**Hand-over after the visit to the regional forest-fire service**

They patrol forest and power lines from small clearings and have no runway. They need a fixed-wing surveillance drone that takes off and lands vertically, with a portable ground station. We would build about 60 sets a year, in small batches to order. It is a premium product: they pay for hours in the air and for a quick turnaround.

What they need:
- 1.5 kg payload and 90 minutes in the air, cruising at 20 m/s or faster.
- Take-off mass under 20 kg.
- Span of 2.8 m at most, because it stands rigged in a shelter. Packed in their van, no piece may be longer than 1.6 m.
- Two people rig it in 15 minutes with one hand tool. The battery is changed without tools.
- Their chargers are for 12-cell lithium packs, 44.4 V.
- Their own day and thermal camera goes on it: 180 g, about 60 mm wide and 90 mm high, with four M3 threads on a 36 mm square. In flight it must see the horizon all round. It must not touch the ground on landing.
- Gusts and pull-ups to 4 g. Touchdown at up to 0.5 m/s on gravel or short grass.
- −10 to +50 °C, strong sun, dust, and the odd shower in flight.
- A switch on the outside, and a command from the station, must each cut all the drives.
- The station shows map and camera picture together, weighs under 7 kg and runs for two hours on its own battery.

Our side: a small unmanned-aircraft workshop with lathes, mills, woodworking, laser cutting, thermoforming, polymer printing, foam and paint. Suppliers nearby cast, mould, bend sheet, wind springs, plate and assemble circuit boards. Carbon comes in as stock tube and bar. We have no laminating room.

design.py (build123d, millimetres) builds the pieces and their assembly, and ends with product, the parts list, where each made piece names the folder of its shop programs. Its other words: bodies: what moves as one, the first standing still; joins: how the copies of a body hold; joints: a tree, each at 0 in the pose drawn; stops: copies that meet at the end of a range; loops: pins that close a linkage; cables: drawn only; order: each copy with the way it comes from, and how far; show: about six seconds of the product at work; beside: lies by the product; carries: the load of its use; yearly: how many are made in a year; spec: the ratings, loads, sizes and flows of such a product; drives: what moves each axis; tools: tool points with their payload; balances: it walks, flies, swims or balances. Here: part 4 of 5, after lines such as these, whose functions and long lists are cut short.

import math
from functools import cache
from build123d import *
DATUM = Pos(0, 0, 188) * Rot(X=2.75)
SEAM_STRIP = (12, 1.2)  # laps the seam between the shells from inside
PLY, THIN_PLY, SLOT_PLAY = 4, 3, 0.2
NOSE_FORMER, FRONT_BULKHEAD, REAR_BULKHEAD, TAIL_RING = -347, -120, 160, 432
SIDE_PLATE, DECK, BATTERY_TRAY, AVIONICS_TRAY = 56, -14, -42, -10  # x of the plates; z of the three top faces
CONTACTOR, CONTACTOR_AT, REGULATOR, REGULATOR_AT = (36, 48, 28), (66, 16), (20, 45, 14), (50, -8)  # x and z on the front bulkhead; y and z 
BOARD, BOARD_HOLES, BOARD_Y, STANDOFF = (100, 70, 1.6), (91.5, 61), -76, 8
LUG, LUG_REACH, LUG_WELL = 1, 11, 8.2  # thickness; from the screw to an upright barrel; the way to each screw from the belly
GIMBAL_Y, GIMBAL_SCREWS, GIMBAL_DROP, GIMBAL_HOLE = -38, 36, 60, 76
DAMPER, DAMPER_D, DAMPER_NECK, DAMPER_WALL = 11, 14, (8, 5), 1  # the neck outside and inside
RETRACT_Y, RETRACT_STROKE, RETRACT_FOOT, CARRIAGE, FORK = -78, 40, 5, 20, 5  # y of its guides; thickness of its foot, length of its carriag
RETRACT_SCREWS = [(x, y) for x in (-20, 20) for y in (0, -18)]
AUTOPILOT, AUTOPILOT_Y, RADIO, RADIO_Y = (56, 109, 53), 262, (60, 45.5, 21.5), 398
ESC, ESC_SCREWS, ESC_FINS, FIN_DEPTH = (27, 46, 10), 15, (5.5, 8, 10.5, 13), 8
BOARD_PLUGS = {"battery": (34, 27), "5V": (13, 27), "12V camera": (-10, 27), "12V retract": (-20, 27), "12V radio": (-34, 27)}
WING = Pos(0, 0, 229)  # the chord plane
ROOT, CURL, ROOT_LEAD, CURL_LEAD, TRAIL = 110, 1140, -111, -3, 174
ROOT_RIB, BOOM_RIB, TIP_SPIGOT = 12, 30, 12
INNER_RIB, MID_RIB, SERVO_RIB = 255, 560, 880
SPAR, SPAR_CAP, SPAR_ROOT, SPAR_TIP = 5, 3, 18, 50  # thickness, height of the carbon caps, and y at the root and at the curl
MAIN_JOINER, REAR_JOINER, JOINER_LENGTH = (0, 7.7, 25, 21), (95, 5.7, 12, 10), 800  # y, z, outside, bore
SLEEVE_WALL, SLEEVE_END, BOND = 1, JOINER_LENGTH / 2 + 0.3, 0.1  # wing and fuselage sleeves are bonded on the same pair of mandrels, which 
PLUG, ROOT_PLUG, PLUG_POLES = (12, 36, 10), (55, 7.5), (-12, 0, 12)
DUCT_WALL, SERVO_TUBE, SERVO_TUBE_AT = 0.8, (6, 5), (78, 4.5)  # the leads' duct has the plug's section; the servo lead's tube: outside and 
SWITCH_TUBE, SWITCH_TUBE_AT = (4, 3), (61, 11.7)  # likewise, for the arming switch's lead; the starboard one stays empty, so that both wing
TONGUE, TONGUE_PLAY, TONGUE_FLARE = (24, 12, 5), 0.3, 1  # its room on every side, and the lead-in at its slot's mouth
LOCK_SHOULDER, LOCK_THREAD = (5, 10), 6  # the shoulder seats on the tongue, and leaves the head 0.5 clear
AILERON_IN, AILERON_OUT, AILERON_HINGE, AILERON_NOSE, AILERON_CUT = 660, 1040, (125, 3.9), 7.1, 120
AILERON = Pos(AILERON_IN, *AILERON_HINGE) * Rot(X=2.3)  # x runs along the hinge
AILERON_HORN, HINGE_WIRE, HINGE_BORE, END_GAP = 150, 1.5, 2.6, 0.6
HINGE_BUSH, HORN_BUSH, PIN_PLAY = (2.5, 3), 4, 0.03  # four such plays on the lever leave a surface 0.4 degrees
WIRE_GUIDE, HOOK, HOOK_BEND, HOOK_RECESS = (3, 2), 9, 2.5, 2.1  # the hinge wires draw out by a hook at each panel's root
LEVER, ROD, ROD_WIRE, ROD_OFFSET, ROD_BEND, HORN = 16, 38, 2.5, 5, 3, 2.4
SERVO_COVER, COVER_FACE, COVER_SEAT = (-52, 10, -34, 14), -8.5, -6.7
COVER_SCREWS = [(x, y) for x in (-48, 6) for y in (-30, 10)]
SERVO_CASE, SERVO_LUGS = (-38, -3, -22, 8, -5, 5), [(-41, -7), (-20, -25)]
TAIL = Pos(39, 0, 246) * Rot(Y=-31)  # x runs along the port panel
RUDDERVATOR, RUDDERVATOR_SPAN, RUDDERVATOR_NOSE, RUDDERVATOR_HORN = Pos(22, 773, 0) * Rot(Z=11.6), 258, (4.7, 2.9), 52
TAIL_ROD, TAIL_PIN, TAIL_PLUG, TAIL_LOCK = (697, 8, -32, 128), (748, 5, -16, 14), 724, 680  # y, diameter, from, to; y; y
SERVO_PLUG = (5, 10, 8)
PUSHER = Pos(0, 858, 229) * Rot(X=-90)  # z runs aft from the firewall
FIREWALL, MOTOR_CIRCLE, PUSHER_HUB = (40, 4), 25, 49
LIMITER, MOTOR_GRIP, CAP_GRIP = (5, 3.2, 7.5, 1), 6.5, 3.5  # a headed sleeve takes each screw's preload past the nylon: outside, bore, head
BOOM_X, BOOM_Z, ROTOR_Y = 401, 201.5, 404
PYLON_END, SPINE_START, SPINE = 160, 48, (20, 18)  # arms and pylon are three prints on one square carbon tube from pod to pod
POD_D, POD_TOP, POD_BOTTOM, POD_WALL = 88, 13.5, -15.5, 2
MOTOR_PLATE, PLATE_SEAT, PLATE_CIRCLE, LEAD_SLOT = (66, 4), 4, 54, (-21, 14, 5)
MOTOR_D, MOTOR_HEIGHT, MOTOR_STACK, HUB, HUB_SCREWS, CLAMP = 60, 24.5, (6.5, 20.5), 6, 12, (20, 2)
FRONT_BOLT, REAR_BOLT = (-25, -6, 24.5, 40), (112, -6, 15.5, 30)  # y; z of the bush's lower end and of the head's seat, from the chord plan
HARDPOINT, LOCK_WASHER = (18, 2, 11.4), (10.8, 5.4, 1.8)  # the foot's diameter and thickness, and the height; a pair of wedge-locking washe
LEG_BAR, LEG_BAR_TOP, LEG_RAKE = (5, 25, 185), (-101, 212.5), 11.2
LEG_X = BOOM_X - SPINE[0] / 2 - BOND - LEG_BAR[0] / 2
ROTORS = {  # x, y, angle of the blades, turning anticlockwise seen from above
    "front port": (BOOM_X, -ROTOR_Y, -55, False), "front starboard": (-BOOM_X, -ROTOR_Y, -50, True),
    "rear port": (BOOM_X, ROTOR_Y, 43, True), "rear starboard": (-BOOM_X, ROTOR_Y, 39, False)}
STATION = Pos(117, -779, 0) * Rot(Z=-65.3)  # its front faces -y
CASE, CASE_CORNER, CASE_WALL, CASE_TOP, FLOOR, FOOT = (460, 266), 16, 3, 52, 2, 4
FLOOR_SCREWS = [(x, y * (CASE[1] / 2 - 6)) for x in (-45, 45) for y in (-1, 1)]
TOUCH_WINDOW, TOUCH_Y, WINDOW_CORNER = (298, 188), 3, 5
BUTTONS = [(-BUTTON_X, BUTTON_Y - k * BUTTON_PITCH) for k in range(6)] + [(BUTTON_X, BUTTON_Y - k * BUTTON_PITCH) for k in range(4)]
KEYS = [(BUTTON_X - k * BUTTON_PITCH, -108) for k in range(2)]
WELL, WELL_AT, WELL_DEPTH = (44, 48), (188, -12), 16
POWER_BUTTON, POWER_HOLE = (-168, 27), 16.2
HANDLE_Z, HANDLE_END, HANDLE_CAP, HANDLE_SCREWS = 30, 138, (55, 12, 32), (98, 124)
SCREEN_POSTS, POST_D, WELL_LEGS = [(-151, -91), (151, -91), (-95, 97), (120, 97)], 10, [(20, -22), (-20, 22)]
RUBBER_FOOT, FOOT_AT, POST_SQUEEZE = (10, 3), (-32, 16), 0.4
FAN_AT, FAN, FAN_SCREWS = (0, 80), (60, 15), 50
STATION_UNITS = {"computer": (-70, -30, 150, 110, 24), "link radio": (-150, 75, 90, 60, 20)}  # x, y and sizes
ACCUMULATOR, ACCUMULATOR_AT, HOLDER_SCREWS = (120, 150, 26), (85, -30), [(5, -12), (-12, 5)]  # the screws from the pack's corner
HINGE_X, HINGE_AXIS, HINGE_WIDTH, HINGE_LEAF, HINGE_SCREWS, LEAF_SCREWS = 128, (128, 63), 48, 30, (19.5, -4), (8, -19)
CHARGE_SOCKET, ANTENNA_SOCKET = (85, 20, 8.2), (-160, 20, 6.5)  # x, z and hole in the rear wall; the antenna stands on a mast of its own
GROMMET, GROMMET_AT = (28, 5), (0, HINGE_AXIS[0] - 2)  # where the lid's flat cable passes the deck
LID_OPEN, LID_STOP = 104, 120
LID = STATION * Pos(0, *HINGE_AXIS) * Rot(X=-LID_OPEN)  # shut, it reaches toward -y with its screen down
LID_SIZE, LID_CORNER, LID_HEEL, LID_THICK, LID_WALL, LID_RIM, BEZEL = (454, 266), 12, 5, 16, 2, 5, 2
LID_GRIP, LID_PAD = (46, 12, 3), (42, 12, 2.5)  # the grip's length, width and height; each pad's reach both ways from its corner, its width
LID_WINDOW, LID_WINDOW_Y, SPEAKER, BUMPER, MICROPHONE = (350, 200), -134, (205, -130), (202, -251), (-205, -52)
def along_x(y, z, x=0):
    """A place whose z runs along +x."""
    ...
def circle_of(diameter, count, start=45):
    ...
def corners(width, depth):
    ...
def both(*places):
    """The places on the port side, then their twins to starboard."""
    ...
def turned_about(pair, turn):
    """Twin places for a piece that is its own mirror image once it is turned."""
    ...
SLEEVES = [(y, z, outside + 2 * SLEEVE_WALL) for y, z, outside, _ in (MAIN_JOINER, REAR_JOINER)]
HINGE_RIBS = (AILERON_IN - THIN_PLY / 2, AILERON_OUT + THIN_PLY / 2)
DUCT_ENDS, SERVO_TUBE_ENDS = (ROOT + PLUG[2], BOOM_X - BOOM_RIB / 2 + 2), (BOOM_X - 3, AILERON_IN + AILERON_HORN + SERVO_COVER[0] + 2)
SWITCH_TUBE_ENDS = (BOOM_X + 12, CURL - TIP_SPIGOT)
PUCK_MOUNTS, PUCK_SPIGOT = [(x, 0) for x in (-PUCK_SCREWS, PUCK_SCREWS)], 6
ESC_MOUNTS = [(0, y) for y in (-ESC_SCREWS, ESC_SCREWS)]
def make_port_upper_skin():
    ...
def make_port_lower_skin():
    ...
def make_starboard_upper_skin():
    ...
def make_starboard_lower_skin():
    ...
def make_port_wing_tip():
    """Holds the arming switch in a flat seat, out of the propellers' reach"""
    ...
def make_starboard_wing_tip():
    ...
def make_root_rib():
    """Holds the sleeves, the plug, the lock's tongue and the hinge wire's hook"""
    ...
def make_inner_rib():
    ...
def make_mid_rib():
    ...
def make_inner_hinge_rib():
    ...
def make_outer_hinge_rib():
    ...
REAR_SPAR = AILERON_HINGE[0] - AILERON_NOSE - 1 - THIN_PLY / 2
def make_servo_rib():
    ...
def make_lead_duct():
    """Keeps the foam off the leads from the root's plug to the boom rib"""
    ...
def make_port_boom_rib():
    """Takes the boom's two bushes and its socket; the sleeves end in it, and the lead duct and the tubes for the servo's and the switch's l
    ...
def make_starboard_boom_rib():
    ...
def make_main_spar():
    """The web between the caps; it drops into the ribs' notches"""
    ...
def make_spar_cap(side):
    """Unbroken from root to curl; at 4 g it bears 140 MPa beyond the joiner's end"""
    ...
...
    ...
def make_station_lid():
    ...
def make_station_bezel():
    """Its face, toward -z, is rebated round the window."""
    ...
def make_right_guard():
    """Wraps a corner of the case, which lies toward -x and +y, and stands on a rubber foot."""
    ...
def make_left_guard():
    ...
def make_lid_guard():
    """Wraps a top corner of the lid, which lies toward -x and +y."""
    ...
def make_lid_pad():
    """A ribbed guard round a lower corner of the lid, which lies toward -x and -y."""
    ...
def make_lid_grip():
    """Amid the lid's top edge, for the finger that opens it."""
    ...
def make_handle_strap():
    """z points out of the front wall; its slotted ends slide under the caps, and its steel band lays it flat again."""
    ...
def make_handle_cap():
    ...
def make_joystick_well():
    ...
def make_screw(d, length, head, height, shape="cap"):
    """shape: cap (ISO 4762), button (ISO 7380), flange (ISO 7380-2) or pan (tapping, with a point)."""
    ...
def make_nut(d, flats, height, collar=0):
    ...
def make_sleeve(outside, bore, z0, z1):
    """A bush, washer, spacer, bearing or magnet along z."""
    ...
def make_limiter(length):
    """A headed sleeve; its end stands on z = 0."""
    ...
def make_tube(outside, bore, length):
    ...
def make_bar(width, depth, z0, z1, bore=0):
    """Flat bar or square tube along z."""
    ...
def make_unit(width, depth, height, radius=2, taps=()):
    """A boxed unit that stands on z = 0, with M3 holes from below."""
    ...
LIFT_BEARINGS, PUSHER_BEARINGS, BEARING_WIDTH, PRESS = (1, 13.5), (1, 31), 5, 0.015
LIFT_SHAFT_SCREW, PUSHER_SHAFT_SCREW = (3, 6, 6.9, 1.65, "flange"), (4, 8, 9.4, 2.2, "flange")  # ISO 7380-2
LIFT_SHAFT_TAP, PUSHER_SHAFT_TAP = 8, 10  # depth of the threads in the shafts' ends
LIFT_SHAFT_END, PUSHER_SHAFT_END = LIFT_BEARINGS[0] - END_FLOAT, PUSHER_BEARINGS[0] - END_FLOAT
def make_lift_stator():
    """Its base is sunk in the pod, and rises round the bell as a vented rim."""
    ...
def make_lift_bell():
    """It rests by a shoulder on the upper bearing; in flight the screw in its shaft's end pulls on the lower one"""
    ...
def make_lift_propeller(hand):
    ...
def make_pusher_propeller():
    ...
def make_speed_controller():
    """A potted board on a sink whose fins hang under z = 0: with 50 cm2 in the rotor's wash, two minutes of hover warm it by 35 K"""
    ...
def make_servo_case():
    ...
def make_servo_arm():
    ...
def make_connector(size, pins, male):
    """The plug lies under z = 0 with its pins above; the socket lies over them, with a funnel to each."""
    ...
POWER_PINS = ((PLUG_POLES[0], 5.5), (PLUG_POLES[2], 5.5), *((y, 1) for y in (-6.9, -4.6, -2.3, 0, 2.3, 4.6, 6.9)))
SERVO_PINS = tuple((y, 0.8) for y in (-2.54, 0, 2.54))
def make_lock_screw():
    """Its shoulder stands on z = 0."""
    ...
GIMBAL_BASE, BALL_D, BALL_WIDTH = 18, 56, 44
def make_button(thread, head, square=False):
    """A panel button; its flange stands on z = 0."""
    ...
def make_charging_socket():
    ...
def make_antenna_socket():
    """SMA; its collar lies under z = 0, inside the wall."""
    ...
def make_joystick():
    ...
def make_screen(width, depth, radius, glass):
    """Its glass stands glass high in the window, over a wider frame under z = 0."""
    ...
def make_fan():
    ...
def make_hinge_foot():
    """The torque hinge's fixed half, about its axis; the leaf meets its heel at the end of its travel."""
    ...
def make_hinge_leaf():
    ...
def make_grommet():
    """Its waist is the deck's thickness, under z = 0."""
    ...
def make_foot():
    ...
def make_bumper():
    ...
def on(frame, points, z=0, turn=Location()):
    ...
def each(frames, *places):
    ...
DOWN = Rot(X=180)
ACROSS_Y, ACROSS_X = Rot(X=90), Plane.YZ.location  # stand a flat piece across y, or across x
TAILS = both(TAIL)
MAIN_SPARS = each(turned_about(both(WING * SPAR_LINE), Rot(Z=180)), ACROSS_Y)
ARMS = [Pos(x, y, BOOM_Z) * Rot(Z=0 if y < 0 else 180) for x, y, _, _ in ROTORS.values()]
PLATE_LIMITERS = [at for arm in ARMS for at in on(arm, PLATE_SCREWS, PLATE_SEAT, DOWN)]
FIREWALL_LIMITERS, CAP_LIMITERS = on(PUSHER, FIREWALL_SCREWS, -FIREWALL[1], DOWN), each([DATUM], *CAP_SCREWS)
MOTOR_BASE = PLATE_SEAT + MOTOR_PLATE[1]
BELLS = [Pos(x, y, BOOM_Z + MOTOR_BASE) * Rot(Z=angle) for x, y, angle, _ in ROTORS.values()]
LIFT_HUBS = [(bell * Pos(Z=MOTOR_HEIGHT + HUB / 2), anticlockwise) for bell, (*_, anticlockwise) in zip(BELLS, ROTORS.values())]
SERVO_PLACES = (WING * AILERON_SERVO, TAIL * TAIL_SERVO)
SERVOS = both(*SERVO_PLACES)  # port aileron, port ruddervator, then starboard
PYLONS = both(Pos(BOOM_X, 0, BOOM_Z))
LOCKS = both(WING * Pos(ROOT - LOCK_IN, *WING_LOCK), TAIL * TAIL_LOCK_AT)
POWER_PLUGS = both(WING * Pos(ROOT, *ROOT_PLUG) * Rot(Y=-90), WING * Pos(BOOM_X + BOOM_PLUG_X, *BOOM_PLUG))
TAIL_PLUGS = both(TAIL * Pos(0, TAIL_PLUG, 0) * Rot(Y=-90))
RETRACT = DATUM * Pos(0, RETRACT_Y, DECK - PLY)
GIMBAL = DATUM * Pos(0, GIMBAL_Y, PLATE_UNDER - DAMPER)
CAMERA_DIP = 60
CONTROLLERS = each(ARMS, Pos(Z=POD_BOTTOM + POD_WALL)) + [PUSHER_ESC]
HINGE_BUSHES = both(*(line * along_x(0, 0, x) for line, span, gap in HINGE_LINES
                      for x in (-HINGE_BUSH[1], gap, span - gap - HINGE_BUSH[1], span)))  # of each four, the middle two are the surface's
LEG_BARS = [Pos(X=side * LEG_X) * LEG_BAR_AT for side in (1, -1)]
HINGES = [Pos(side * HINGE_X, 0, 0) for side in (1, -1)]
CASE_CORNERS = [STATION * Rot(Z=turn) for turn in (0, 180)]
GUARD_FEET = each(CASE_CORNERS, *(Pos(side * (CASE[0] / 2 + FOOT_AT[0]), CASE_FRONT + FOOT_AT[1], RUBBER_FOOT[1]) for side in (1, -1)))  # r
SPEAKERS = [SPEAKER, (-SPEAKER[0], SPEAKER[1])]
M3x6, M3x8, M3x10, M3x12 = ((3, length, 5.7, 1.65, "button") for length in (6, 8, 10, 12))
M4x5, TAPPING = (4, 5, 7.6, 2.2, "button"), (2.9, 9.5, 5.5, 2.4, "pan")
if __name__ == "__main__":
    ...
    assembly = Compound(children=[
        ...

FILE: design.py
        PUSHER * Pos(Z=PUSHER_SHAFT_END) * DOWN * make_screw(*PUSHER_SHAFT_SCREW),  # Pusher shaft screw, thread lock-1
        *[at * make_screw(4, 10, 7, 4) for at in on(PUSHER, circle_of(MOTOR_CIRCLE, 4), -FIREWALL[1], DOWN)],  # Pusher screw, thread lock
        PUSHER * Pos(Z=PUSHER_HUB + 6) * DOWN * Rot(Z=90) * make_pusher_propeller(),  # Pusher propeller-1
        PUSHER * Pos(Z=PUSHER_HUB + 12) * make_sleeve(16, 8.4, 0, 1.6),  # Pusher washer-1
        PUSHER * Pos(Z=PUSHER_HUB + 13.6) * make_nut(8, 13, 6.8, 2.4),  # Pusher nut-1

        WING * make_port_upper_skin(),  # Port upper skin-1
        WING * make_port_lower_skin(),  # Port lower skin-1
        WING * make_starboard_upper_skin(),  # Starboard upper skin-1
        WING * make_starboard_lower_skin(),  # Starboard lower skin-1
        WING * make_port_wing_tip(),  # Port wing tip-1
        WING * make_starboard_wing_tip(),  # Starboard wing tip-1
        WING * make_port_nose_core(),  # Port nose core-1
        WING * make_port_rear_core(),  # Port rear core-1
        WING * make_starboard_nose_core(),  # Starboard nose core-1
        WING * make_starboard_rear_core(),  # Starboard rear core-1
        *[WING * Pos(X=side * (ROOT + ROOT_RIB / 2)) * ACROSS_X * make_root_rib() for side in (1, -1)],  # Root rib
        *[WING * Pos(X=side * INNER_RIB) * ACROSS_X * make_inner_rib() for side in (1, -1)],  # Inner rib
        WING * Pos(X=BOOM_X) * make_port_boom_rib(),  # Port boom rib-1
        WING * Pos(X=-BOOM_X) * make_starboard_boom_rib(),  # Starboard boom rib-1
        *[WING * Pos(X=side * MID_RIB) * ACROSS_X * make_mid_rib() for side in (1, -1)],  # Mid rib
        *[WING * Pos(X=side * HINGE_RIBS[0]) * ACROSS_X * make_inner_hinge_rib() for side in (1, -1)],  # Inner hinge rib
        *[WING * Pos(X=side * SERVO_RIB) * ACROSS_X * make_servo_rib() for side in (1, -1)],  # Servo rib
        *[WING * Pos(X=side * HINGE_RIBS[1]) * ACROSS_X * make_outer_hinge_rib() for side in (1, -1)],  # Outer hinge rib
        *[at * make_main_spar() for at in MAIN_SPARS],  # Main spar
        *[at * make_spar_cap(1) for at in MAIN_SPARS],  # Upper spar cap
        *[at * make_spar_cap(-1) for at in MAIN_SPARS],  # Lower spar cap
        *[at * ACROSS_Y * make_rear_spar() for at in turned_about(both(WING * Pos(Y=REAR_SPAR)), Rot(Z=180))],  # Rear spar
        *[at * make_tube(SLEEVES[0][2], MAIN_JOINER[2] + BOND, SLEEVE_END - ROOT) for at in both(WING * Pos((ROOT + SLEEVE_END) / 2, *MAIN_JOINER[:2]))],  # Main wing sleeve
        *[at * make_tube(SLEEVES[1][2], REAR_JOINER[2] + BOND, SLEEVE_END - ROOT) for at in both(WING * Pos((ROOT + SLEEVE_END) / 2, *REAR_JOINER[:2]))],  # Rear wing sleeve
        *[at * make_front_bush() for at in both(WING * Pos(BOOM_X, *FRONT_BOLT[:2]))],  # Front bush
        *[at * make_rear_bush() for at in both(WING * Pos(BOOM_X, *REAR_BOLT[:2]))],  # Rear bush
        *[at * make_lock_tongue() for at in turned_about(LOCKS, Rot(Z=180))],  # Lock tongue
        *[at * Pos(Z=TONGUE[2] / 2) * make_lock_screw() for at in LOCKS],  # Lock screw
        *[at * make_connector(PLUG, POWER_PINS, True) for at in POWER_PLUGS],  # Power plug
        *[at * make_connector(PLUG, POWER_PINS, False) for at in POWER_PLUGS],  # Power socket
        WING * AILERON * make_port_aileron(),  # Port aileron-1
        both(WING * AILERON)[1] * make_starboard_aileron(),  # Starboard aileron-1
        *[at * make_aileron_wire() for at in turned_about(both(WING * Pos(AILERON_HOOK, *AILERON_HINGE)), Rot(Y=180))],  # Aileron wire
        *[at * make_tube(*WIRE_GUIDE, GUIDE_ENDS[1] - GUIDE_ENDS[0]) for at in both(WING * Pos(sum(GUIDE_ENDS) / 2, *AILERON_HINGE))],  # Wire guide
        *[WING * Pos(X=side * sum(DUCT_ENDS) / 2) * ACROSS_X * make_lead_duct() for side in (1, -1)],  # Lead duct
        *[at * make_tube(*SERVO_TUBE, SERVO_TUBE_ENDS[1] - SERVO_TUBE_ENDS[0]) for at in both(WING * Pos(sum(SERVO_TUBE_ENDS) / 2, *SERVO_TUBE_AT))],  # Servo lead tube
        *[at * make_tube(*SWITCH_TUBE, SWITCH_TUBE_ENDS[1] - SWITCH_TUBE_ENDS[0]) for at in both(WING * Pos(sum(SWITCH_TUBE_ENDS) / 2, *SWITCH_TUBE_AT))],  # Switch lead tube
        SERVOS[0] * make_port_servo_frame(),  # Port servo frame-1
        SERVOS[2] * make_starboard_servo_frame(),  # Starboard servo frame-1

        TAILS[0] * make_port_tail_panel(),  # Port tail panel-1
        TAILS[1] * make_starboard_tail_panel(),  # Starboard tail panel-1
        TAIL * RUDDERVATOR * make_port_ruddervator(),  # Port ruddervator-1
        both(TAIL * RUDDERVATOR)[1] * make_starboard_ruddervator(),  # Starboard ruddervator-1
        *[at * make_ruddervator_wire() for at in turned_about(both(TAIL * RUDDERVATOR * Pos(X=TAIL_HOOK)), Rot(Y=180))],  # Ruddervator wire
        *[at * make_tube(TAIL_ROD[1], 6, TAIL_ROD[3] - TAIL_ROD[2]) for at in both(TAIL * Pos(sum(TAIL_ROD[2:]) / 2, TAIL_ROD[0], 0))],  # Tail rod
        *[at * make_tube(TAIL_PIN[1], 0, TAIL_PIN[3] - TAIL_PIN[2]) for at in both(TAIL * Pos(sum(TAIL_PIN[2:]) / 2, TAIL_PIN[0], 0))],  # Tail pin
        *[at * make_connector(SERVO_PLUG, SERVO_PINS, True) for at in TAIL_PLUGS],  # Tail plug
        *[at * make_connector(SERVO_PLUG, SERVO_PINS, False) for at in TAIL_PLUGS],  # Tail socket

        *[at * make_port_servo_cover() for at in SERVOS[:2]],  # Port servo cover
        *[at * make_starboard_servo_cover() for at in SERVOS[2:]],  # Starboard servo cover
        *[at * make_servo_case() for at in turned_about(SERVOS, Rot(Y=180))],  # Servo case
        *[at * make_servo_arm() for at in turned_about(SERVOS, Rot(Z=180))],  # Servo arm
        *[at * make_screw(2.2, 6.5, 4.2, 1.8, "pan") for at in both(*(at for servo in SERVO_PLACES for at in on(servo, SERVO_LUGS, 0.75)))],  # Servo screw
        *[at * make_screw(2.2, 6.5, 4.2, 1.8, "pan") for at in both(*(at for servo in SERVO_PLACES for at in on(servo, COVER_SCREWS, COVER_FACE, DOWN)))],  # Cover screw
        *[at * make_sleeve(HINGE_BUSH[0], HINGE_WIRE + PIN_PLAY, 0, HINGE_BUSH[1]) for at in HINGE_BUSHES],  # Hinge bush
        *[at * make_sleeve(HORN_BUSH, ROD_WIRE + PIN_PLAY, -HORN / 2, HORN / 2) for at in each(SERVOS, along_x(ROD, -LEVER))],  # Horn bush
        *[at * make_push_rod() for at in turned_about(each(SERVOS, Pos(Z=-LEVER)), Rot(Y=180))],  # Push rod
        *[at * make_nut(ROD_WIRE, 5, 2) for at in both(*each(SERVO_PLACES, *(Pos(-HORN / 2 - 0.2, y, -LEVER) * Rot(Y=-90) for y in (0, ROD))))],  # Rod nut, thread lock

        PYLONS[0] * make_port_pylon(),  # Port pylon-1
        PYLONS[1] * make_starboard_pylon(),  # Starboard pylon-1
        *[at * make_boom_arm() for at in ARMS],  # Boom arm
        *[at * ACROSS_Y * make_bar(SPINE[0], SPINE[0], SPINE_START - ROTOR_Y, ROTOR_Y - SPINE_START, SPINE[1]) for at in PYLONS],  # Boom spine
        *[at * make_boom_hardpoint() for at in each(PYLONS, *(Pos(0, bolt[0], CHANNEL) for bolt in (FRONT_BOLT, REAR_BOLT)))],  # Boom hardpoint
        *[at * make_sleeve(*LOCK_WASHER[:2], -LOCK_WASHER[2], 0) for at in both(*(WING * Pos(BOOM_X, bolt[0], bolt[2]) for bolt in (FRONT_BOLT, REAR_BOLT)))],  # Boom lock washer
        *[at * make_front_boom_bolt() for at in both(WING * Pos(BOOM_X, FRONT_BOLT[0], FRONT_BOLT[2]))],  # Front boom bolt
        *[at * make_rear_boom_bolt() for at in both(WING * Pos(BOOM_X, REAR_BOLT[0], REAR_BOLT[2]))],  # Rear boom bolt
        *[Pos(X=side * LEG_X) * make_leg() for side in (1, -1)],  # Leg
        *[at * make_bar(*LEG_BAR[:2], -LEG_BAR[2], 0) for at in LEG_BARS],  # Leg bar
        *[at * make_speed_controller() for at in CONTROLLERS],  # Speed controller
        *[at * make_screw(*M3x6) for unit in CONTROLLERS for at in on(unit, ESC_MOUNTS, -POD_WALL, DOWN)],  # Controller screw, thread lock
        *[at * make_motor_plate() for at in each(ARMS, Pos(Z=PLATE_SEAT))],  # Motor plate
        *[at * make_limiter(MOTOR_GRIP) for at in PLATE_LIMITERS + FIREWALL_LIMITERS],  # Motor mount sleeve
        *[at * Pos(Z=MOTOR_GRIP) * make_screw(3, 10, 5.5, 3) for at in PLATE_LIMITERS],  # Plate screw, thread lock
        *[at * make_lift_stator() for at in each(ARMS, Pos(Z=MOTOR_BASE))],  # Lift stator
        *[at * make_lift_bell() for at in BELLS],  # Lift bell
        *[at * make_sleeve(11, 5, 0, BEARING_WIDTH) for at in each(ARMS, *(Pos(Z=MOTOR_BASE + z) for z in LIFT_BEARINGS))],  # Lift bearing
        *[at * make_screw(*LIFT_SHAFT_SCREW) for at in each(BELLS, Pos(Z=LIFT_SHAFT_END) * DOWN)],  # Lift shaft screw, thread lock
        *[at * make_screw(*M3x8) for arm in ARMS for at in on(arm, circle_of(MOTOR_CIRCLE, 4), PLATE_SEAT, DOWN)],  # Motor screw, thread lock
        *[at * make_lift_propeller(-1) for at, anticlockwise in LIFT_HUBS if not anticlockwise],  # Clockwise propeller
        *[at * make_lift_propeller(1) for at, anticlockwise in LIFT_HUBS if anticlockwise],  # Anticlockwise propeller
        *[at * make_propeller_clamp() for at in each(BELLS, Pos(Z=MOTOR_HEIGHT + HUB))],  # Propeller clamp
        *[at * make_screw(*M3x12) for bell in BELLS for at in on(bell, HUB_HOLES, MOTOR_HEIGHT + HUB + CLAMP[1])],  # Propeller screw, thread lock

        STATION * make_station_case(),  # Station case-1
        STATION * Pos(Z=FOOT + FLOOR / 2) * make_station_floor(),  # Station floor-1
        *[at * Pos(CASE[0] / 2, CASE_FRONT) * make_right_guard() for at in CASE_CORNERS],  # Right guard
        *[at * Pos(-CASE[0] / 2, CASE_FRONT) * make_left_guard() for at in CASE_CORNERS],  # Left guard
        *[at * make_screw(*M3x10) for at in on(STATION, GUARD_SCREWS, 2, DOWN)],  # Guard screw
        *[at * make_foot() for at in GUARD_FEET],  # Station foot
        *[at * make_screw(*M3x6) for at in on(STATION, FLOOR_SCREWS + FAN_MOUNTS + UNIT_SCREWS, FOOT, DOWN)],  # Floor screw, thread lock
        STATION * Pos(*STATION_UNITS["computer"][:2], CASE_BOTTOM) * make_unit(*STATION_UNITS["computer"][2:], 4, UNIT_TAPS["computer"]),  # Station computer-1
        STATION * Pos(*STATION_UNITS["link radio"][:2], CASE_BOTTOM) * make_unit(*STATION_UNITS["link radio"][2:], 4, UNIT_TAPS["link radio"]),  # Station radio-1
        STATION * Pos(*ACCUMULATOR_AT, CASE_BOTTOM) * make_unit(*ACCUMULATOR, 4),  # Station accumulator-1
        *[STATION * Pos(Z=CASE_BOTTOM) * at * make_accumulator_holder() for at in HOLDERS],  # Accumulator holder
        *[at * make_screw(*TAPPING) for at in on(STATION, HOLDER_MOUNTS, FOOT, DOWN)],  # Holder screw
        *[at * make_screen_post() for at in on(STATION, SCREEN_POSTS, CASE_BOTTOM)],  # Screen post
        *[at * make_foot() for at in on(STATION, SCREEN_POSTS, SCREEN_BACK - RUBBER_FOOT[1] + POST_SQUEEZE, DOWN)],  # Screen pad
        *[at * make_screw(*TAPPING) for at in on(STATION, PROP_SCREWS, FOOT, DOWN)],  # Post screw
        STATION * Pos(*GROMMET_AT, CASE_TOP) * make_grommet(),  # Cable grommet-1
        STATION * Pos(*FAN_AT, CASE_BOTTOM) * make_fan(),  # Station fan-1
        STATION * Pos(0, TOUCH_Y, DECK_UNDER) * make_screen(*TOUCH_WINDOW, WINDOW_CORNER, CASE_WALL - 0.5),  # Touch screen-1
        *[at * make_button(10, 13) for at in on(STATION, BUTTONS, CASE_TOP)],  # Station button
        *[at * make_button(10, 13, True) for at in on(STATION, KEYS, CASE_TOP)],  # Station key
        *[at * make_nut(10, 16, 5) for at in on(STATION, BUTTONS + KEYS, DECK_UNDER, DOWN)],  # Button nut
        STATION * on_front(*POWER_BUTTON) * make_button(16, 19),  # Power button-1
        *[STATION * at * DOWN * make_nut(16, 19, 3) for at in (on_front(*POWER_BUTTON) * Pos(Z=-CASE_WALL), Pos(*WELL_AT, DECK_UNDER - WELL_DEPTH - 2))],  # Panel nut
        STATION * on_rear(*CHARGE_SOCKET[:2]) * make_charging_socket(),  # Charging socket-1
        STATION * on_rear(*CHARGE_SOCKET[:2]) * Pos(Z=-CASE_WALL) * DOWN * make_nut(8, 13, 4),  # Charging socket nut-1
        STATION * on_rear(*ANTENNA_SOCKET[:2]) * Pos(Z=-CASE_WALL) * make_antenna_socket(),  # Antenna socket-1
        STATION * on_rear(*ANTENNA_SOCKET[:2]) * make_nut(6.35, 8, 2),  # Antenna socket nut-1
        STATION * Pos(*WELL_AT, DECK_UNDER) * make_joystick_well(),  # Joystick well-1
        STATION * Pos(*WELL_AT, DECK_UNDER - WELL_DEPTH) * make_joystick(),  # Joystick-1
        STATION * on_front(0, HANDLE_Z) * make_handle_strap(),  # Handle strap-1
        *[STATION * on_front(0, HANDLE_Z) * Rot(Z=turn) * make_handle_cap() for turn in (0, 180)],  # Handle cap

        *[STATION * on_front(x, z) * Pos(Z=-CASE_WALL) * DOWN * make_screw(*TAPPING) for x, z, _ in FRONT_HOLES[1:]],  # Handle screw
        *[STATION * Pos(0, *HINGE_AXIS) * at * make_hinge_foot() for at in HINGES],  # Hinge foot
        *[LID * at * make_hinge_leaf() for at in HINGES],  # Hinge leaf
        *[at * make_screw(*M3x8) for at in on(STATION, DECK_SCREWS, DECK_UNDER, DOWN)],  # Hinge screw, thread lock
        *[at * make_screw(*M3x10) for at in on(LID, LID_SCREWS, LID_BACK)],  # Leaf screw, thread lock
        LID * make_station_lid(),  # Station lid-1
        LID * Pos(Z=LID_FACE - BEZEL / 2) * make_station_bezel(),  # Station bezel-1
        LID * Pos(0, LID_WINDOW_Y, LID_FACE) * DOWN * make_screen(*LID_WINDOW, 2, 0.5),  # Lid screen-1
        *[at * make_unit(22, 46, 8, 6) for at in on(LID, SPEAKERS, LID_FACE)],  # Speaker
        *[LID * Pos(side * LID_SIZE[0] / 2, LID_TOE) * Rot(Z=45 * side - 45) * make_lid_guard() for side in (1, -1)],  # Lid guard
        *[LID * Pos(side * LID_SIZE[0] / 2, LID_HEEL, 1) * Rot(Y=90 - 90 * side) * make_lid_pad() for side in (1, -1)],  # Lid pad
        LID * Pos(0, LID_TOE, LID_FACE + LID_GRIP[1] / 2) * ACROSS_Y * make_lid_grip(),  # Lid grip-1
        *[LID * Pos(side * BUMPER[0], BUMPER[1], -LID_THICK / 2) * make_bumper() for side in (1, -1)],  # Lid bumper
    ])


# ================================================================ The product

def spot(frame, x=0, y=0, z=0):
    return (frame * Pos(x, y, z)).position


def way(frame, x=0, y=0, z=0):
    return spot(frame, x, y, z) - frame.position


def listed(vector):
    return [round(value, 4) for value in vector]


def copies(name, first, last=None):
    """Copy first of a piece, or all from first to last."""
    return [f"{name}-{k}" for k in range(first, (last or first) + 1)]


def made(material, finish, *names):
    return {name: {"folder": name.lower().replace(" ", "_"), "material": material, "finish": finish} for name in names}


def standard(size, *names):
    return {name: {"bought": size} for name in names}


def bought(what, finish, material, grams=None, threads=()):
    return {"bought": what, "finish": finish, "material": material, **({"grams": grams} if grams else {}), **({"threads": threads} if threads else {})}


PITCH = {3: 0.5, 4: 0.7, 5: 0.8, 6.35: 0.71, 8: 1.25, 10: 0.75, 16: 1}


def thread(d, z0, z1, places=((0, 0),), male=False):
    return [{"male": male, "d": d, "pitch": PITCH[d], "from": [x, y, z0], "to": [x, y, z1]} for x, y in places]


SIDES, HANDS = ("Port", "Starboard"), (1, -1)
X, Y, Z, UP, AFT = Vector(1, 0, 0), Vector(0, 1, 0), Vector(0, 0, 1), way(DATUM, z=1), way(DATUM, y=1)
TEAL, WHITE, BLACK, NYLON = "#00b4c4 paint", "white paint", "black plastic", "light grey plastic"
CARBON, ALUMINIUM, PLASTIC = "carbon fibre", "aluminium 6061-T6", "ABS"
LIFT_MOTOR = "brushless outrunner motor 5214, 24 slots 22 poles, 250 rpm/V, 0.07 ohm, 44.4 V 2000 W, sensorless, with back-EMF position sensing"
PUSHER_MOTOR = "brushless outrunner motor 4123, 12 slots 14 poles, 230 rpm/V, 44.4 V 1200 W, sensorless, with back-EMF position sensing"
SERVO = "digital wing servo 30 x 35 x 10, 7.4 V, 1.0 N m, metal gears 300:1, with position potentiometer"
CAMERA = "day and thermal camera gimbal, pan and tilt, geared servo motors with encoders, 12 V 6 W"
TORQUE_HINGE = "torque hinge 1.7 N m with a 120 degree stop"
RETRACT_UNIT = "camera retract, lead screw stage with geared motor, potentiometer and limit switches, 40 mm stroke, 80 N, 12 V 3 W"
HATCH_LATCH = "spring-loaded canopy latch, bolt 3, stroke 5, 4 N, with a hold-open detent"
FOAM_TAPE = "self-adhesive soft EPDM foam sealing tape 3 x 1.5"
CORE_FOAM = "two-part rigid polyurethane pour foam, 30 kg/m3"


def sided(*names):
    return [f"{side} {name}" for name in names for side in SIDES]


def carbon_tube(outside, bore):
    return bought(f"roll-wrapped carbon fibre tube {outside:g} x {bore:g}", BLACK, CARBON)


PIECES = {
    **made("ASA", TEAL, "Upper shell", "Chin shell", "Keel shell", *sided("upper skin", "lower skin")),
    **made("PA12", TEAL, "Belly frame", "Belly cover", "Front hatch", "Rear hatch", "Tail cone", "Tail cap",
           *sided("stub", "wing tip", "aileron", "servo cover", "tail panel", "ruddervator")),
    **made("PA12", WHITE, "Ventral fin", "Boom arm", "Leg", *sided("pylon")),
    **made("PA12", NYLON, "Front hatch frame", "Rear hatch frame", "Tail ring", "Busbar box", "Accumulator holder", "Root rib", *sided("boom rib", "servo frame"),
           "Nose seam strip", "Busbar cover", "Isolator bracket", "Antenna holder", "Screen post", "Lead duct"),
    **made("PA12", BLACK, "Front puck seat", "Rear puck seat", "Pitot bracket", "Right guard", "Left guard", "Lid guard", "Lid pad", "Lid grip",
           "Handle cap", "Joystick well"),
    **made("plywood", "plywood", "Nose former", "Front bulkhead", "Rear bulkhead", "Side plate", "Payload deck", "Battery tray", "Tray rib", "Avionics tray",
           "Inner rib", "Mid rib", "Inner hinge rib", "Servo rib", "Outer hinge rib", "Main spar", "Rear spar"),
    **made(ALUMINIUM, "aluminium", "Firewall", "Lock tongue", "Busbar", "Front bush", "Rear bush", "Boom hardpoint"),
    **made(ALUMINIUM, "black anodised aluminium", "Motor plate", "Propeller clamp", "Payload plate", "Controller plate", "Station floor"),
    **made(ALUMINIUM, WHITE, "Tail skid"),
    **made(ALUMINIUM, "#45464a paint", "Station case"),
    **made(ALUMINIUM, "#111113 paint", "Station lid", "Station bezel"),
    **made("stainless steel 303", "stainless steel", "Front boom bolt", "Rear boom bolt"),
    **made("stainless steel 304", "stainless steel", "Aileron wire", "Ruddervator wire", "Push rod"),
    **made("FR4", "green plastic", "Power board"),

    **standard("ISO7380 M3x5", "Board screw, thread lock"),
    **standard("ISO7380 M3x6", "Controller screw, thread lock", "Payload screw, thread lock", "Floor screw, thread lock"),
    **standard("ISO7380 M3x8", "Deck screw, thread lock", "Fork screw, thread lock", "Tail cap screw, thread lock", "Motor screw, thread lock", "Hinge screw, thread lock"),
    **standard("ISO7380 M3x10", "Puck screw, nylon patch", "Firewall screw, thread lock", "Guard screw", "Leaf screw, thread lock"),
    **standard("ISO7380 M3x12", "Propeller screw, thread lock"),
    **standard("ISO7380 M4x5", "Lug screw, thread lock"),
    **standard("ISO4762 M3x10", "Plate screw, thread lock"),
    **standard("ISO4762 M4x10", "Pusher screw, thread lock"),
    **standard("TAPPING 2.2x6.5", "Servo screw", "Cover screw"),
    **standard("TAPPING 2.9x9.5", "Holder screw", "Controller plate screw", "Post screw", "Handle screw"),
    **standard("INSERT M3x5", "Tail cap insert"),
    **standard("ISO4032 M2.5", "Rod nut, thread lock"),
    **standard("ISO4035 M10x0.75", "Button nut"),
    **standard("JACK 5.5x2.1", "Charging socket"),
    **standard("ISO4035 M8x1", "Charging socket nut"),
    **standard("ISO7040 M8", "Pusher nut"),
    **standard("ISO7089 M8", "Pusher washer"),
    **standard("MAGNET 8x3", "Hatch magnet"),
    **standard("FOOT 10x3", "Station foot", "Screen pad"),

    "Main joiner": carbon_tube(*MAIN_JOINER[2:]),
    "Rear joiner": carbon_tube(*REAR_JOINER[2:]),
    **{f"Main {where} sleeve": carbon_tube(SLEEVES[0][2], MAIN_JOINER[2] + BOND) for where in ("centre", "wing")},
    **{f"Rear {where} sleeve": carbon_tube(SLEEVES[1][2], REAR_JOINER[2] + BOND) for where in ("centre", "wing")},
    **{f"{edge} spar cap": bought(f"pultruded carbon fibre flat bar {SPAR} x {SPAR_CAP}", BLACK, CARBON) for edge in ("Upper", "Lower")},
    "Wire guide": bought("pultruded carbon fibre tube {} x {}".format(*WIRE_GUIDE), BLACK, CARBON),
    "Servo lead tube": bought("rigid ABS tube {} x {}".format(*SERVO_TUBE), NYLON, PLASTIC),
    "Switch lead tube": bought("rigid ABS tube {} x {}".format(*SWITCH_TUBE), NYLON, PLASTIC),
    "Boom spine": bought("roll-wrapped square carbon fibre tube {} x {}".format(*SPINE), BLACK, CARBON),
    "Leg bar": bought("pultruded carbon fibre flat bar {1} x {0}".format(*LEG_BAR), BLACK, CARBON),
    **{name: bought(CORE_FOAM, "#e6dcb4 foam", "foam", grams) for part, grams in (("nose core", 58), ("rear core", 54)) for name in sided(part)},
    **{f"{name} hatch seal": bought(FOAM_TAPE, "black foam", "foam") for name in ("Front", "Rear")},
    **{name: bought("extruded ASA strip {} x {}".format(*SEAM_STRIP), NYLON, "ASA") for name in sided("seam strip")},
    "Hinge bush": bought("sintered bronze bush 1.5 x 2.5 x 3", "bronze", "sintered bronze"),
    "Horn bush": bought("sintered bronze bush 2.5 x 4 x 2.4", "bronze", "sintered bronze"),
    "Boom lock washer": bought("wedge-locking washer pair M5, 10.8 outside", "stainless steel", "stainless steel 316"),
    **{name: bought(f"headed compression limiter M3, {LIMITER[0]} x {length}", "stainless steel", "stainless steel 303")
       for name, length in (("Motor mount sleeve", MOTOR_GRIP), ("Tail cap sleeve", CAP_GRIP))},
    "Tail rod": carbon_tube(TAIL_ROD[1], 6),
    "Tail pin": bought("pultruded carbon fibre rod 5", BLACK, CARBON),
    "Hatch latch": bought(HATCH_LATCH, "#0a8f9c paint", "stainless steel 304", 1.5),
    "Latch case": bought(HATCH_LATCH, BLACK, "PA6-GF30", 2),
    "Lock screw": bought("wing-head shoulder thumb screw 5 x 10, M4, with nylon locking patch", "blackened steel", "stainless steel 304", 3, thread(4, 0, -LOCK_THREAD, male=True)),

    "Lift stator": bought(LIFT_MOTOR, "black anodised aluminium", ALUMINIUM, 165, thread(3, 0, 6, circle_of(MOTOR_CIRCLE, 4))),
    "Lift bell": bought(LIFT_MOTOR, "aluminium", ALUMINIUM, 95, thread(3, MOTOR_HEIGHT, MOTOR_HEIGHT - 5, HUB_HOLES) + thread(3, LIFT_SHAFT_END, LIFT_SHAFT_END + LIFT_SHAFT_TAP)),
    "Pusher stator": bought(PUSHER_MOTOR, "black anodised aluminium", ALUMINIUM, 215, thread(4, 0, 7, circle_of(MOTOR_CIRCLE, 4))),
    "Pusher bell": bought(PUSHER_MOTOR, "black anodised aluminium", ALUMINIUM, 165, thread(8, 75, PUSHER_HUB + 10, male=True) + thread(4, PUSHER_SHAFT_END, PUSHER_SHAFT_END + PUSHER_SHAFT_TAP)),
    **{f"{motor} shaft screw, thread lock": bought(f"flanged button head screw M{d} x {length}, ISO 7380-2", "stainless steel", "stainless steel 304", None, thread(d, 0, -length, male=True))
       for motor, (d, length, *_) in (("Lift", LIFT_SHAFT_SCREW), ("Pusher", PUSHER_SHAFT_SCREW))},
    **standard("BEARING 685", "Lift bearing"),
    **standard("BEARING 688", "Pusher bearing"),
    "Clockwise propeller": bought("carbon propeller 16.5 x 9, clockwise", "#4a4a4e plastic", CARBON, 30),
    "Anticlockwise propeller": bought("carbon propeller 16.5 x 9, anticlockwise", "#4a4a4e plastic", CARBON, 30),
    "Pusher propeller": bought("pusher propeller 16.5 x 10", "#66625c plastic", "PA6-GF30", 62),
    "Speed controller": bought("brushless speed controller 12S 60 A, potted, with heat sink", "black anodised aluminium", ALUMINIUM, 50, thread(3, 0, 6, ESC_MOUNTS)),
    "Servo case": bought(SERVO, "black anodised aluminium", ALUMINIUM, 24),
    "Servo arm": bought(SERVO, "red anodised aluminium", ALUMINIUM, 3),
    "Gimbal base": bought(CAMERA, "dark grey plastic", ALUMINIUM, 55, thread(3, 0, -6, corners(GIMBAL_SCREWS, GIMBAL_SCREWS))),
    "Gimbal yoke": bought(CAMERA, "dark grey plastic", ALUMINIUM, 45),
    "Camera ball": bought(CAMERA, "dark grey plastic", ALUMINIUM, 80),
    "Retract frame": bought(RETRACT_UNIT, "black anodised aluminium", ALUMINIUM, 55, thread(3, 0, -RETRACT_FOOT, RETRACT_SCREWS)),
    "Retract carriage": bought(RETRACT_UNIT, "black anodised aluminium", ALUMINIUM, 30),
    "Gimbal damper": bought("hollow silicone gimbal damper 14 x 11, 40 Shore A, 0.8 N/mm, M3 stud and socket", "black rubber", "silicone", 2, thread(3, 0, -5, male=True) + thread(3, DAMPER, DAMPER - 4)),

    "Flight battery": bought("lithium-ion battery 12S 44.4 V 25 Ah with protection board, fuse and thermistor", "#2b2f38 plastic", PLASTIC, 5000),
    "Battery strap": bought("hook-and-loop webbing strap 20 wide", "black fabric", "fabric", 12),
    "Battery plug": bought("keyed anti-spark battery plug, two recessed 8 mm female contacts, 120 A lasting, 250 A peak", BLACK, "PA6", 22),
    "Battery socket": bought("keyed anti-spark battery socket, two shrouded 8 mm pins, 120 A lasting, 250 A peak", BLACK, "PA6", 22),
    "Current sensor": bought("power sensor 52 V 250 A", BLACK, PLASTIC, 30),
    "Drive contactor": bought("solid-state contactor 60 V 250 A with precharge, and two unswitched outlets with 5 A fuses", "black anodised aluminium", ALUMINIUM, 70),
    "Servo regulator": bought("potted servo voltage regulator, 60 V to 7.4 V, 10 A lasting, 15 A peak", "black anodised aluminium", ALUMINIUM, 30),
    "Flat lug": bought("solder ring terminal M4, to 10 mm2", "tin", "copper"),
    "Upright lug": bought("solder ring terminal M4, to 6 mm2, right-angled", "tin", "copper"),
    "Board standoff": bought("brass standoff M3 x 8, tapped through", "brass", "brass C360", None, thread(3, 0, STANDOFF)),
    "Power plug": bought("keyed blind-mate plug, 2 power poles 100 A and 7 signal poles 3 A", BLACK, "PA6", 10),
    "Power socket": bought("keyed blind-mate socket whose contacts float 1 mm, 2 power poles 100 A and 7 signal poles 3 A", BLACK, "PA6", 10),
    "Tail plug": bought("servo plug, 3 poles 3 A", BLACK, "PA6", 1),
    "Tail socket": bought("servo socket, 3 poles 3 A", BLACK, "PA6", 1),
    "Autopilot": bought("autopilot with inertial and barometric sensors and two diode-coupled supply inputs, 4.5 to 9 V, 0.3 A", "#30343a paint", ALUMINIUM, 130),
    "Autopilot damper": bought("self-adhesive damping foam pad 12 x 16 x 4", "grey foam", "foam"),
    "Air radio": bought("data and video radio with two antenna ports, 12 V 0.3 A", "aluminium", ALUMINIUM, 37),
    "Link antenna": bought("sleeve dipole antenna 2.4 GHz, 4 x 100", BLACK, PLASTIC, 4),
    "GNSS puck": bought("GNSS receiver and compass puck, 5 V 0.1 A", BLACK, "ASA", 34, thread(3, 0, 6, PUCK_MOUNTS)),
    "Arming switch": bought("sealed snap-in latching arming switch with lamp, 60 V 0.1 A", "red plastic", PLASTIC, 4),
    "Airspeed sensor": bought("differential pressure airspeed sensor, 5 V", BLACK, PLASTIC, 5),
    "Pitot tube": bought("pitot-static tube 4 x 74", "black anodised aluminium", ALUMINIUM, 3),

    "Station computer": bought("single-board computer in its case, 24 V 35 W", "aluminium", ALUMINIUM, 450, thread(3, 0, 6, UNIT_TAPS["computer"])),
    "Station radio": bought("ground link radio, 12 V 0.5 A", "aluminium", ALUMINIUM, 120, thread(3, 0, 6, UNIT_TAPS["link radio"])),
    "Station accumulator": bought("lithium-ion battery 25.2 V 7 Ah with protection board, fuse and thermistor", "blue plastic", PLASTIC, 950),
    "Handle strap": bought("rubber strap handle with a spring steel band and slotted ends, 238 long", "black rubber", "rubber EPDM", 60),
    "Lid bumper": bought("self-adhesive oblong rubber bumper 14 x 9 x 3", "dark grey rubber", "rubber EPDM"),
    "Cable grommet": bought("oblong rubber grommet 28 x 5", "black rubber", "rubber EPDM"),
    "Station fan": bought("fan 60 x 15, 12 V 1 W", BLACK, "PBT-GF30", 35, thread(3, 0, 6, corners(FAN_SCREWS, FAN_SCREWS))),
    "Touch screen": bought("touch display 13.3 inch, 12 V 6 W", "#1b2420 plastic", "glass", 520),
    "Lid screen": bought("display 15.6 inch, 12 V 8 W", "#2a2822 plastic", "glass", 560),
    "Speaker": bought("loudspeaker 22 x 46, 8 ohm 2 W", BLACK, PLASTIC, 10),
    "Station button": bought("lit panel push button M10, 24 V 1 A", "stainless steel", "stainless steel 304", 7, thread(10, 0, -12, male=True)),
    "Station key": bought("square panel push button M10, 24 V 1 A", "stainless steel", "stainless steel 304", 7, thread(10, 0, -12, male=True)),
    "Power button": bought("lit latching power switch M16, 24 V 5 A", "stainless steel", "stainless steel 304", 16, thread(16, 0, -12, male=True)),
    "Antenna socket": bought("SMA bulkhead socket 1/4-36, 50 ohm", "brass", "brass C360", None, thread(6.35, 0, 11, male=True)),
    "Antenna socket nut": bought("SMA panel nut 1/4-36", "brass", "brass C360", None, thread(6.35, 0, 2)),
    "Panel nut": bought("panel nut M16x1", "stainless steel", "stainless steel 304", None, thread(16, 0, 3)),
    "Joystick": bought("force-sensing thumb joystick M16, 5 V", BLACK, PLASTIC, 14, thread(16, 0, -10, male=True)),
    "Hinge foot": bought(TORQUE_HINGE, "black paint", "zinc", 55,
                         thread(3, CASE_TOP - HINGE_AXIS[1], CASE_TOP - HINGE_AXIS[1] + 7, [(side * HINGE_SCREWS[0], HINGE_SCREWS[1]) for side in HANDS])),
    "Hinge leaf": bought(TORQUE_HINGE, "black paint", "zinc", 55,
                         thread(3, LID_FLOOR, LID_FLOOR - 7, [(side * LEAF_SCREWS[0], LEAF_SCREWS[1]) for side in HANDS])),
}

# ---------------------------------------------------------------- What moves

LIFT_PROPELLERS = ["Clockwise propeller-1", "Anticlockwise propeller-1", "Anticlockwise propeller-2", "Clockwise propeller-2"]
SURFACES = {  # in the order of the servos: the copy, and its throw to each side
    "port aileron": ("Port aileron-1", 20), "port ruddervator": ("Port ruddervator-1", 25),
    "starboard aileron": ("Starboard aileron-1", 20), "starboard ruddervator": ("Starboard ruddervator-1", 25)}
LID_PARTS = ["Station lid-1", "Station bezel-1", "Lid screen-1", "Lid grip-1", *copies("Leaf screw, thread lock", 1, 4),
             *(copy for name in ("Hinge leaf", "Speaker", "Lid guard", "Lid pad", "Lid bumper") for copy in copies(name, 1, 2))]
BODIES = {"airframe": ["Upper shell-1"]}
JOINTS, LOOPS, DRIVES = [], [], []


def hinge(name, on_body, parts, frame, axis, **more):
    """A body on a hinge of the same name, at the frame's origin."""
    BODIES[name] = parts
    JOINTS.append({"name": name, "type": "hinge", "on": on_body, "moves": name, "at": listed(frame.position), "axis": listed(way(frame, *axis)), **more})


def drive(joint, fixed, moving, rated, peak, speed):
    DRIVES.append({"joint": joint, "by": [fixed, moving], "rated": rated, "peak": peak, "speed": speed})


# At 16.7 kg all up, a lift rotor hovers at 6,500 rpm, 1.04 N m and 27 A. At 7,950 rpm, 1.56 N m and 41 A the four lift 1.5 times the weight,
# which takes 36 V at the motor: the battery gives 38 V under that load at the end of a flight.
# The pusher holds 24 m/s at 6,100 rpm and 0.6 N m, and gives 50 N at rest.
RPM = 6  # degrees a second
for k, (name, (*_, anticlockwise)) in enumerate(ROTORS.items(), 1):
    hinge(f"{name} rotor", "airframe", [f"Lift bell-{k}", f"Lift shaft screw, thread lock-{k}", LIFT_PROPELLERS[k - 1], f"Propeller clamp-{k}",
                                        *copies("Propeller screw, thread lock", 2 * k - 1, 2 * k)],
          BELLS[k - 1], (0, 0, 1 if anticlockwise else -1))
    drive(f"{name} rotor", f"Lift stator-{k}", f"Lift bell-{k}", 1.3, 1.7, 8000 * RPM)
hinge("pusher", "airframe", ["Pusher bell-1", "Pusher shaft screw, thread lock-1", "Pusher propeller-1", "Pusher washer-1", "Pusher nut-1"], PUSHER * Pos(Z=PUSHER_HUB), (0, 0, -1))
drive("pusher", "Pusher stator-1", "Pusher bell-1", 1.1, 1.3, 8000 * RPM)
for k, (name, (surface, throw)) in enumerate(SURFACES.items(), 1):  # arm, rod and horn make a parallelogram
    servo = SERVOS[k - 1]
    hinge(f"{name} servo", "airframe", [f"Servo arm-{k}"], servo, (1, 0, 0), range=[-throw, throw])
    hinge(f"{name} rod", f"{name} servo", [f"Push rod-{k}", *copies("Rod nut, thread lock", 2 * k - 1, 2 * k)], servo * Pos(Z=-LEVER), (1, 0, 0))
    hinge(name, "airframe", [surface, f"Horn bush-{k}", *copies("Hinge bush", 4 * k - 2, 4 * k - 1)], servo * Pos(Y=ROD), (1, 0, 0))
    LOOPS.append({"between": [f"{name} rod", name], "at": listed(spot(servo, 0, ROD, -LEVER)), "axis": listed(way(servo, 1))})
    drive(f"{name} servo", f"Servo case-{k}", f"Servo arm-{k}", 0.6, 1.0, 400)
# The camera is drawn in for the ground. Let down, its tilt axis lies 35 under the belly, and it sees the horizon but for what the legs, the fin and the pusher's blades hide
BODIES["camera retract"] = ["Retract carriage-1", "Payload plate-1", "Gimbal base-1",
                            *(copy for name in ("Gimbal damper", "Payload screw, thread lock", "Fork screw, thread lock") for copy in copies(name, 1, 4))]
JOINTS.append({"name": "camera retract", "type": "slide", "on": "airframe", "moves": "camera retract", "at": listed(spot(RETRACT, z=-RETRACT_FOOT - CARRIAGE / 2)),
               "axis": listed(-UP), "range": [0, RETRACT_STROKE]})
drive("camera retract", "Retract frame-1", "Retract carriage-1", 40, 80, 12)
hinge("camera pan", "camera retract", ["Gimbal yoke-1"], GIMBAL * Pos(Z=-GIMBAL_BASE), (0, 0, 1), range=[-175, 175])
hinge("camera tilt", "camera pan", ["Camera ball-1"], GIMBAL * Pos(Z=-GIMBAL_DROP), (-1, 0, 0), range=[CAMERA_DIP - 90, CAMERA_DIP + 45])
drive("camera pan", "Gimbal base-1", "Gimbal yoke-1", 0.05, 0.1, 120)
drive("camera tilt", "Gimbal yoke-1", "Camera ball-1", 0.05, 0.1, 120)
hinge("station lid", "airframe", LID_PARTS, STATION * Pos(0, *HINGE_AXIS), (-1, 0, 0), range=[-LID_OPEN, LID_STOP - LID_OPEN], holds_by=["Hinge foot-1", "Hinge leaf-1"])

# ---------------------------------------------------------------- Joins

JOINS = []


def join(how, base, *others):
    JOINS.extend([other, base, how] for other in others)


join("glue", "Upper shell-1", "Chin shell-1", "Keel shell-1", "Belly frame-1", "Front hatch frame-1", "Rear hatch frame-1", "Port stub-1", "Starboard stub-1",
     "Front puck seat-1", "Rear puck seat-1", "Pitot bracket-1", "Front bulkhead-1", "Rear bulkhead-1", "Tail ring-1")
join("glue", "Chin shell-1", "Belly frame-1", "Nose former-1", "Front bulkhead-1")
join("glue", "Keel shell-1", "Belly frame-1", "Rear bulkhead-1", "Avionics tray-1", "Tail ring-1")
for plate in copies("Side plate", 1, 2):
    join("glue", plate, "Front bulkhead-1", "Rear bulkhead-1", "Payload deck-1", "Main centre sleeve-1", "Rear centre sleeve-1")
join("glue", "Battery tray-1", "Front bulkhead-1", "Nose former-1")
for rib in copies("Tray rib", 1, 2):
    join("glue", rib, "Battery tray-1", "Front bulkhead-1", "Nose former-1")
join("glue", "Pitot bracket-1", "Pitot tube-1")
join("glue", "Nose former-1", "Airspeed sensor-1")
for strip, lower in (("Nose", "Chin"), ("Port", "Keel"), ("Starboard", "Keel")):
    join("glue", f"{strip} seam strip-1", "Upper shell-1", f"{lower} shell-1")
join("glue", "Front bulkhead-1", "Isolator bracket-1", "Drive contactor-1")
join("glue", "Isolator bracket-1", "Battery socket-1")
join("glue", "Antenna holder-1", "Nose former-1", "Link antenna-1")
join("press", "Battery socket-1", "Battery plug-1")
join("tie", "Battery tray-1", *copies("Battery strap", 1, 2))
join("tie", "Flight battery-1", *copies("Battery strap", 1, 2))
join("glue", "Side plate-1", "Current sensor-1", "Servo regulator-1")
join("glue", "Payload deck-1", "Busbar cover-1")
join("glue", "Busbar box-1", "Payload deck-1", *copies("Busbar", 1, 2))
join("glue", "Avionics tray-1", *copies("Autopilot damper", 1, 4), "Air radio-1")
join("glue", "Autopilot-1", *copies("Autopilot damper", 1, 4))
join("snap", "Port wing tip-1", "Arming switch-1")
for k, name in enumerate(("Front", "Rear")):
    join("glue", f"{name} hatch frame-1", f"{name} hatch seal-1")
    join("glue", f"{name} hatch-1", *copies("Latch case", 2 * k + 1, 2 * k + 2))
    join("snap", f"{name} hatch frame-1", *copies("Hatch latch", 2 * k + 1, 2 * k + 2))
    for lower, upper in zip(copies("Hatch magnet", 4 * k + 1, 4 * k + 2), copies("Hatch magnet", 4 * k + 3, 4 * k + 4)):
        join("glue", f"{name} hatch frame-1", lower)
        join("glue", f"{name} hatch-1", upper)
        join("magnet", lower, upper)
join("glue", "Belly cover-1", *copies("Latch case", 5, 8))
join("snap", "Belly frame-1", *copies("Hatch latch", 5, 8))
join("glue", "Tail cone-1", "Tail ring-1", "Ventral fin-1", *copies("Tail socket", 1, 2), *copies("Tail cap sleeve", 1, 4))
join("press", "Tail cap-1", *copies("Tail cap insert", 1, 4))
join("glue", "Tail cap-1", *copies("Motor mount sleeve", 17, 20))
join("glue", "Ventral fin-1", "Tail skid-1", "Link antenna-2")
join("press", "Pusher stator-1", *copies("Pusher bearing", 1, 2))
WING_RIBS = ("Inner rib", "Mid rib", "Inner hinge rib", "Servo rib", "Outer hinge rib")
for k, side in enumerate(SIDES, 1):
    wing, tail = 2 * k - 1, 2 * k  # the numbers of this side's servos, locks and plugs
    ribs = [f"{name}-{k}" for name in WING_RIBS] + [f"{side} boom rib-1"]
    join("glue", f"{side} stub-1", "Main centre sleeve-1", "Rear centre sleeve-1", f"Power socket-{wing}")
    join("glue", f"{side} lower skin-1", f"{side} upper skin-1", f"{side} servo frame-1")
    for skin in ("lower", "upper"):
        join("glue", f"{side} {skin} skin-1", *ribs, f"Root rib-{k}", f"{skin.title()} spar cap-{k}", f"Rear spar-{k}", f"{side} wing tip-1",
             f"{side} nose core-1", f"{side} rear core-1")
    join("glue", f"Main spar-{k}", *ribs, f"Root rib-{k}", f"Upper spar cap-{k}", f"Lower spar cap-{k}")
    for sleeve in (f"Main wing sleeve-{k}", f"Rear wing sleeve-{k}"):
        join("glue", sleeve, f"Root rib-{k}", f"Inner rib-{k}", f"{side} boom rib-1")
    join("glue", f"Root rib-{k}", f"Lock tongue-{wing}", f"Power plug-{wing}")
    join("glue", f"{side} boom rib-1", f"Front bush-{k}", f"Rear bush-{k}", f"Power socket-{tail}")
    join("glue", f"Lead duct-{k}", f"Root rib-{k}", f"{side} boom rib-1")
    join("glue", f"Servo lead tube-{k}", f"{side} boom rib-1", f"{side} servo frame-1")
    join("glue", f"Switch lead tube-{k}", f"{side} boom rib-1", f"Mid rib-{k}", f"Outer hinge rib-{k}")
    join("glue", f"Wire guide-{k}", f"Root rib-{k}", f"Inner rib-{k}", f"{side} boom rib-1", f"Mid rib-{k}")
    join("glue", f"{side} tail panel-1", f"Tail rod-{k}", f"Tail pin-{k}", f"Tail plug-{k}", f"Lock tongue-{tail}")
    for holder, bush_number in ((f"Inner hinge rib-{k}", 1), (f"Outer hinge rib-{k}", 4), (f"{side} tail panel-1", 5), (f"{side} tail panel-1", 8)):
        join("glue", holder, f"Hinge bush-{8 * k - 8 + bush_number}")
    join("glue", f"{side} pylon-1", f"Power plug-{tail}", f"Boom arm-{k}", f"Boom arm-{k + 2}", f"Leg-{k}", *copies("Boom hardpoint", wing, tail))
    join("glue", f"Boom spine-{k}", f"{side} pylon-1", f"Boom arm-{k}", f"Boom arm-{k + 2}", *copies("Boom hardpoint", wing, tail))
    join("glue", f"Leg bar-{k}", f"Leg-{k}", f"{side} pylon-1", f"Boom spine-{k}")
for k, (surface, _) in enumerate(SURFACES.values(), 1):
    join("glue", surface, f"Horn bush-{k}", *copies("Hinge bush", 4 * k - 2, 4 * k - 1))
for k, guard in enumerate(("Right guard-1", "Left guard-1", "Right guard-2", "Left guard-2"), 1):
    join("glue", guard, f"Station foot-{k}")
for k in range(1, 5):
    join("glue", f"Screen post-{k}", f"Screen pad-{k}")
    join("glue", f"Boom arm-{k}", *copies("Motor mount sleeve", 4 * k - 3, 4 * k))
    join("press", f"Lift stator-{k}", *copies("Lift bearing", 2 * k - 1, 2 * k))
join("glue", "Station case-1", "Touch screen-1", "Joystick well-1")
join("snap", "Station case-1", "Cable grommet-1")
join("glue", "Station bezel-1", "Station lid-1", "Lid screen-1", *copies("Speaker", 1, 2), *copies("Lid bumper", 1, 2))
join("glue", "Station lid-1", *copies("Lid guard", 1, 2), *copies("Lid pad", 1, 2), "Lid grip-1")

# ---------------------------------------------------------------- Cables

# A cable without a twin is a sheathed lead with all its cores; plugs at the units, and the spare length to lift a unit out, are left off
CABLES = []
RED_WIRE, BLACK_WIRE, SIGNAL_WIRE, HOSE = "red rubber", "black rubber", "grey rubber", "black silicone"
SERVO_LEAD, PHASES = (SIGNAL_WIRE, RED_WIRE, BLACK_WIRE), (BLACK_WIRE,) * 3


def cable(d, finish, *points, last_on=()):
    """Straight runs between the points, joined by bends of three diameters' radius; last_on are its points on another body."""
    ways = [(b - a).normalized() for a, b in zip(points, points[1:])]
    through = [(points[0], ways[0])]
    for corner, before, after in zip(points[1:], ways, ways[1:]):
        back = 3.05 * d * math.tan(math.radians(before.get_angle(after)) / 2)
        through += [(corner - before * back, before), (corner + after * back, after)]
    through.append((points[-1], ways[-1]))
    CABLES.append({"d": d, "finish": finish, "through": [["airframe", listed(at), listed(heading)] for at, heading in through] + list(last_on)})


def cores(d, step, finishes, *points):
    """Wires side by side along one way, a step apart."""
    for k, finish in enumerate(finishes):
        cable(d, finish, *(point + step * (k - (len(finishes) - 1) / 2) for point in points))


def inside(frame, *points):
    return [spot(frame, *point) for point in points]


def to_side(points, side):
    return [Vector(side * point.X, point.Y, point.Z) for point in points]


def barrel(lug, upright_barrel):
    """Where the wire leaves a lug, and a point straight on from there."""
    return inside(lug, (LUG_REACH, 0, 12), (LUG_REACH, 0, 24)) if upright_barrel else inside(lug, (18, 0, 4.2), (32, 0, 4.2))


BOARD_TOP, PILOT_FRONT, PILOT_REAR = DECK + STANDOFF + BOARD[2], AUTOPILOT_Y - AUTOPILOT[1] / 2, AUTOPILOT_Y + AUTOPILOT[1] / 2
RADIO_FRONT, ESC_END, ESC_TOP = RADIO_Y - RADIO[1] / 2, ESC[1] / 2, POD_BOTTOM + POD_WALL + ESC[2]
BULKHEAD_FACE, CONTACTOR_SIDE = FRONT_BULKHEAD - PLY / 2, CONTACTOR_AT[0] - CONTACTOR[0] / 2


def from_board(plug, height, shift=0):
    x, y = BOARD_PLUGS[plug]
    return [(x + shift, BOARD_Y + y, BOARD_TOP), (x + shift, BOARD_Y + y, height)]
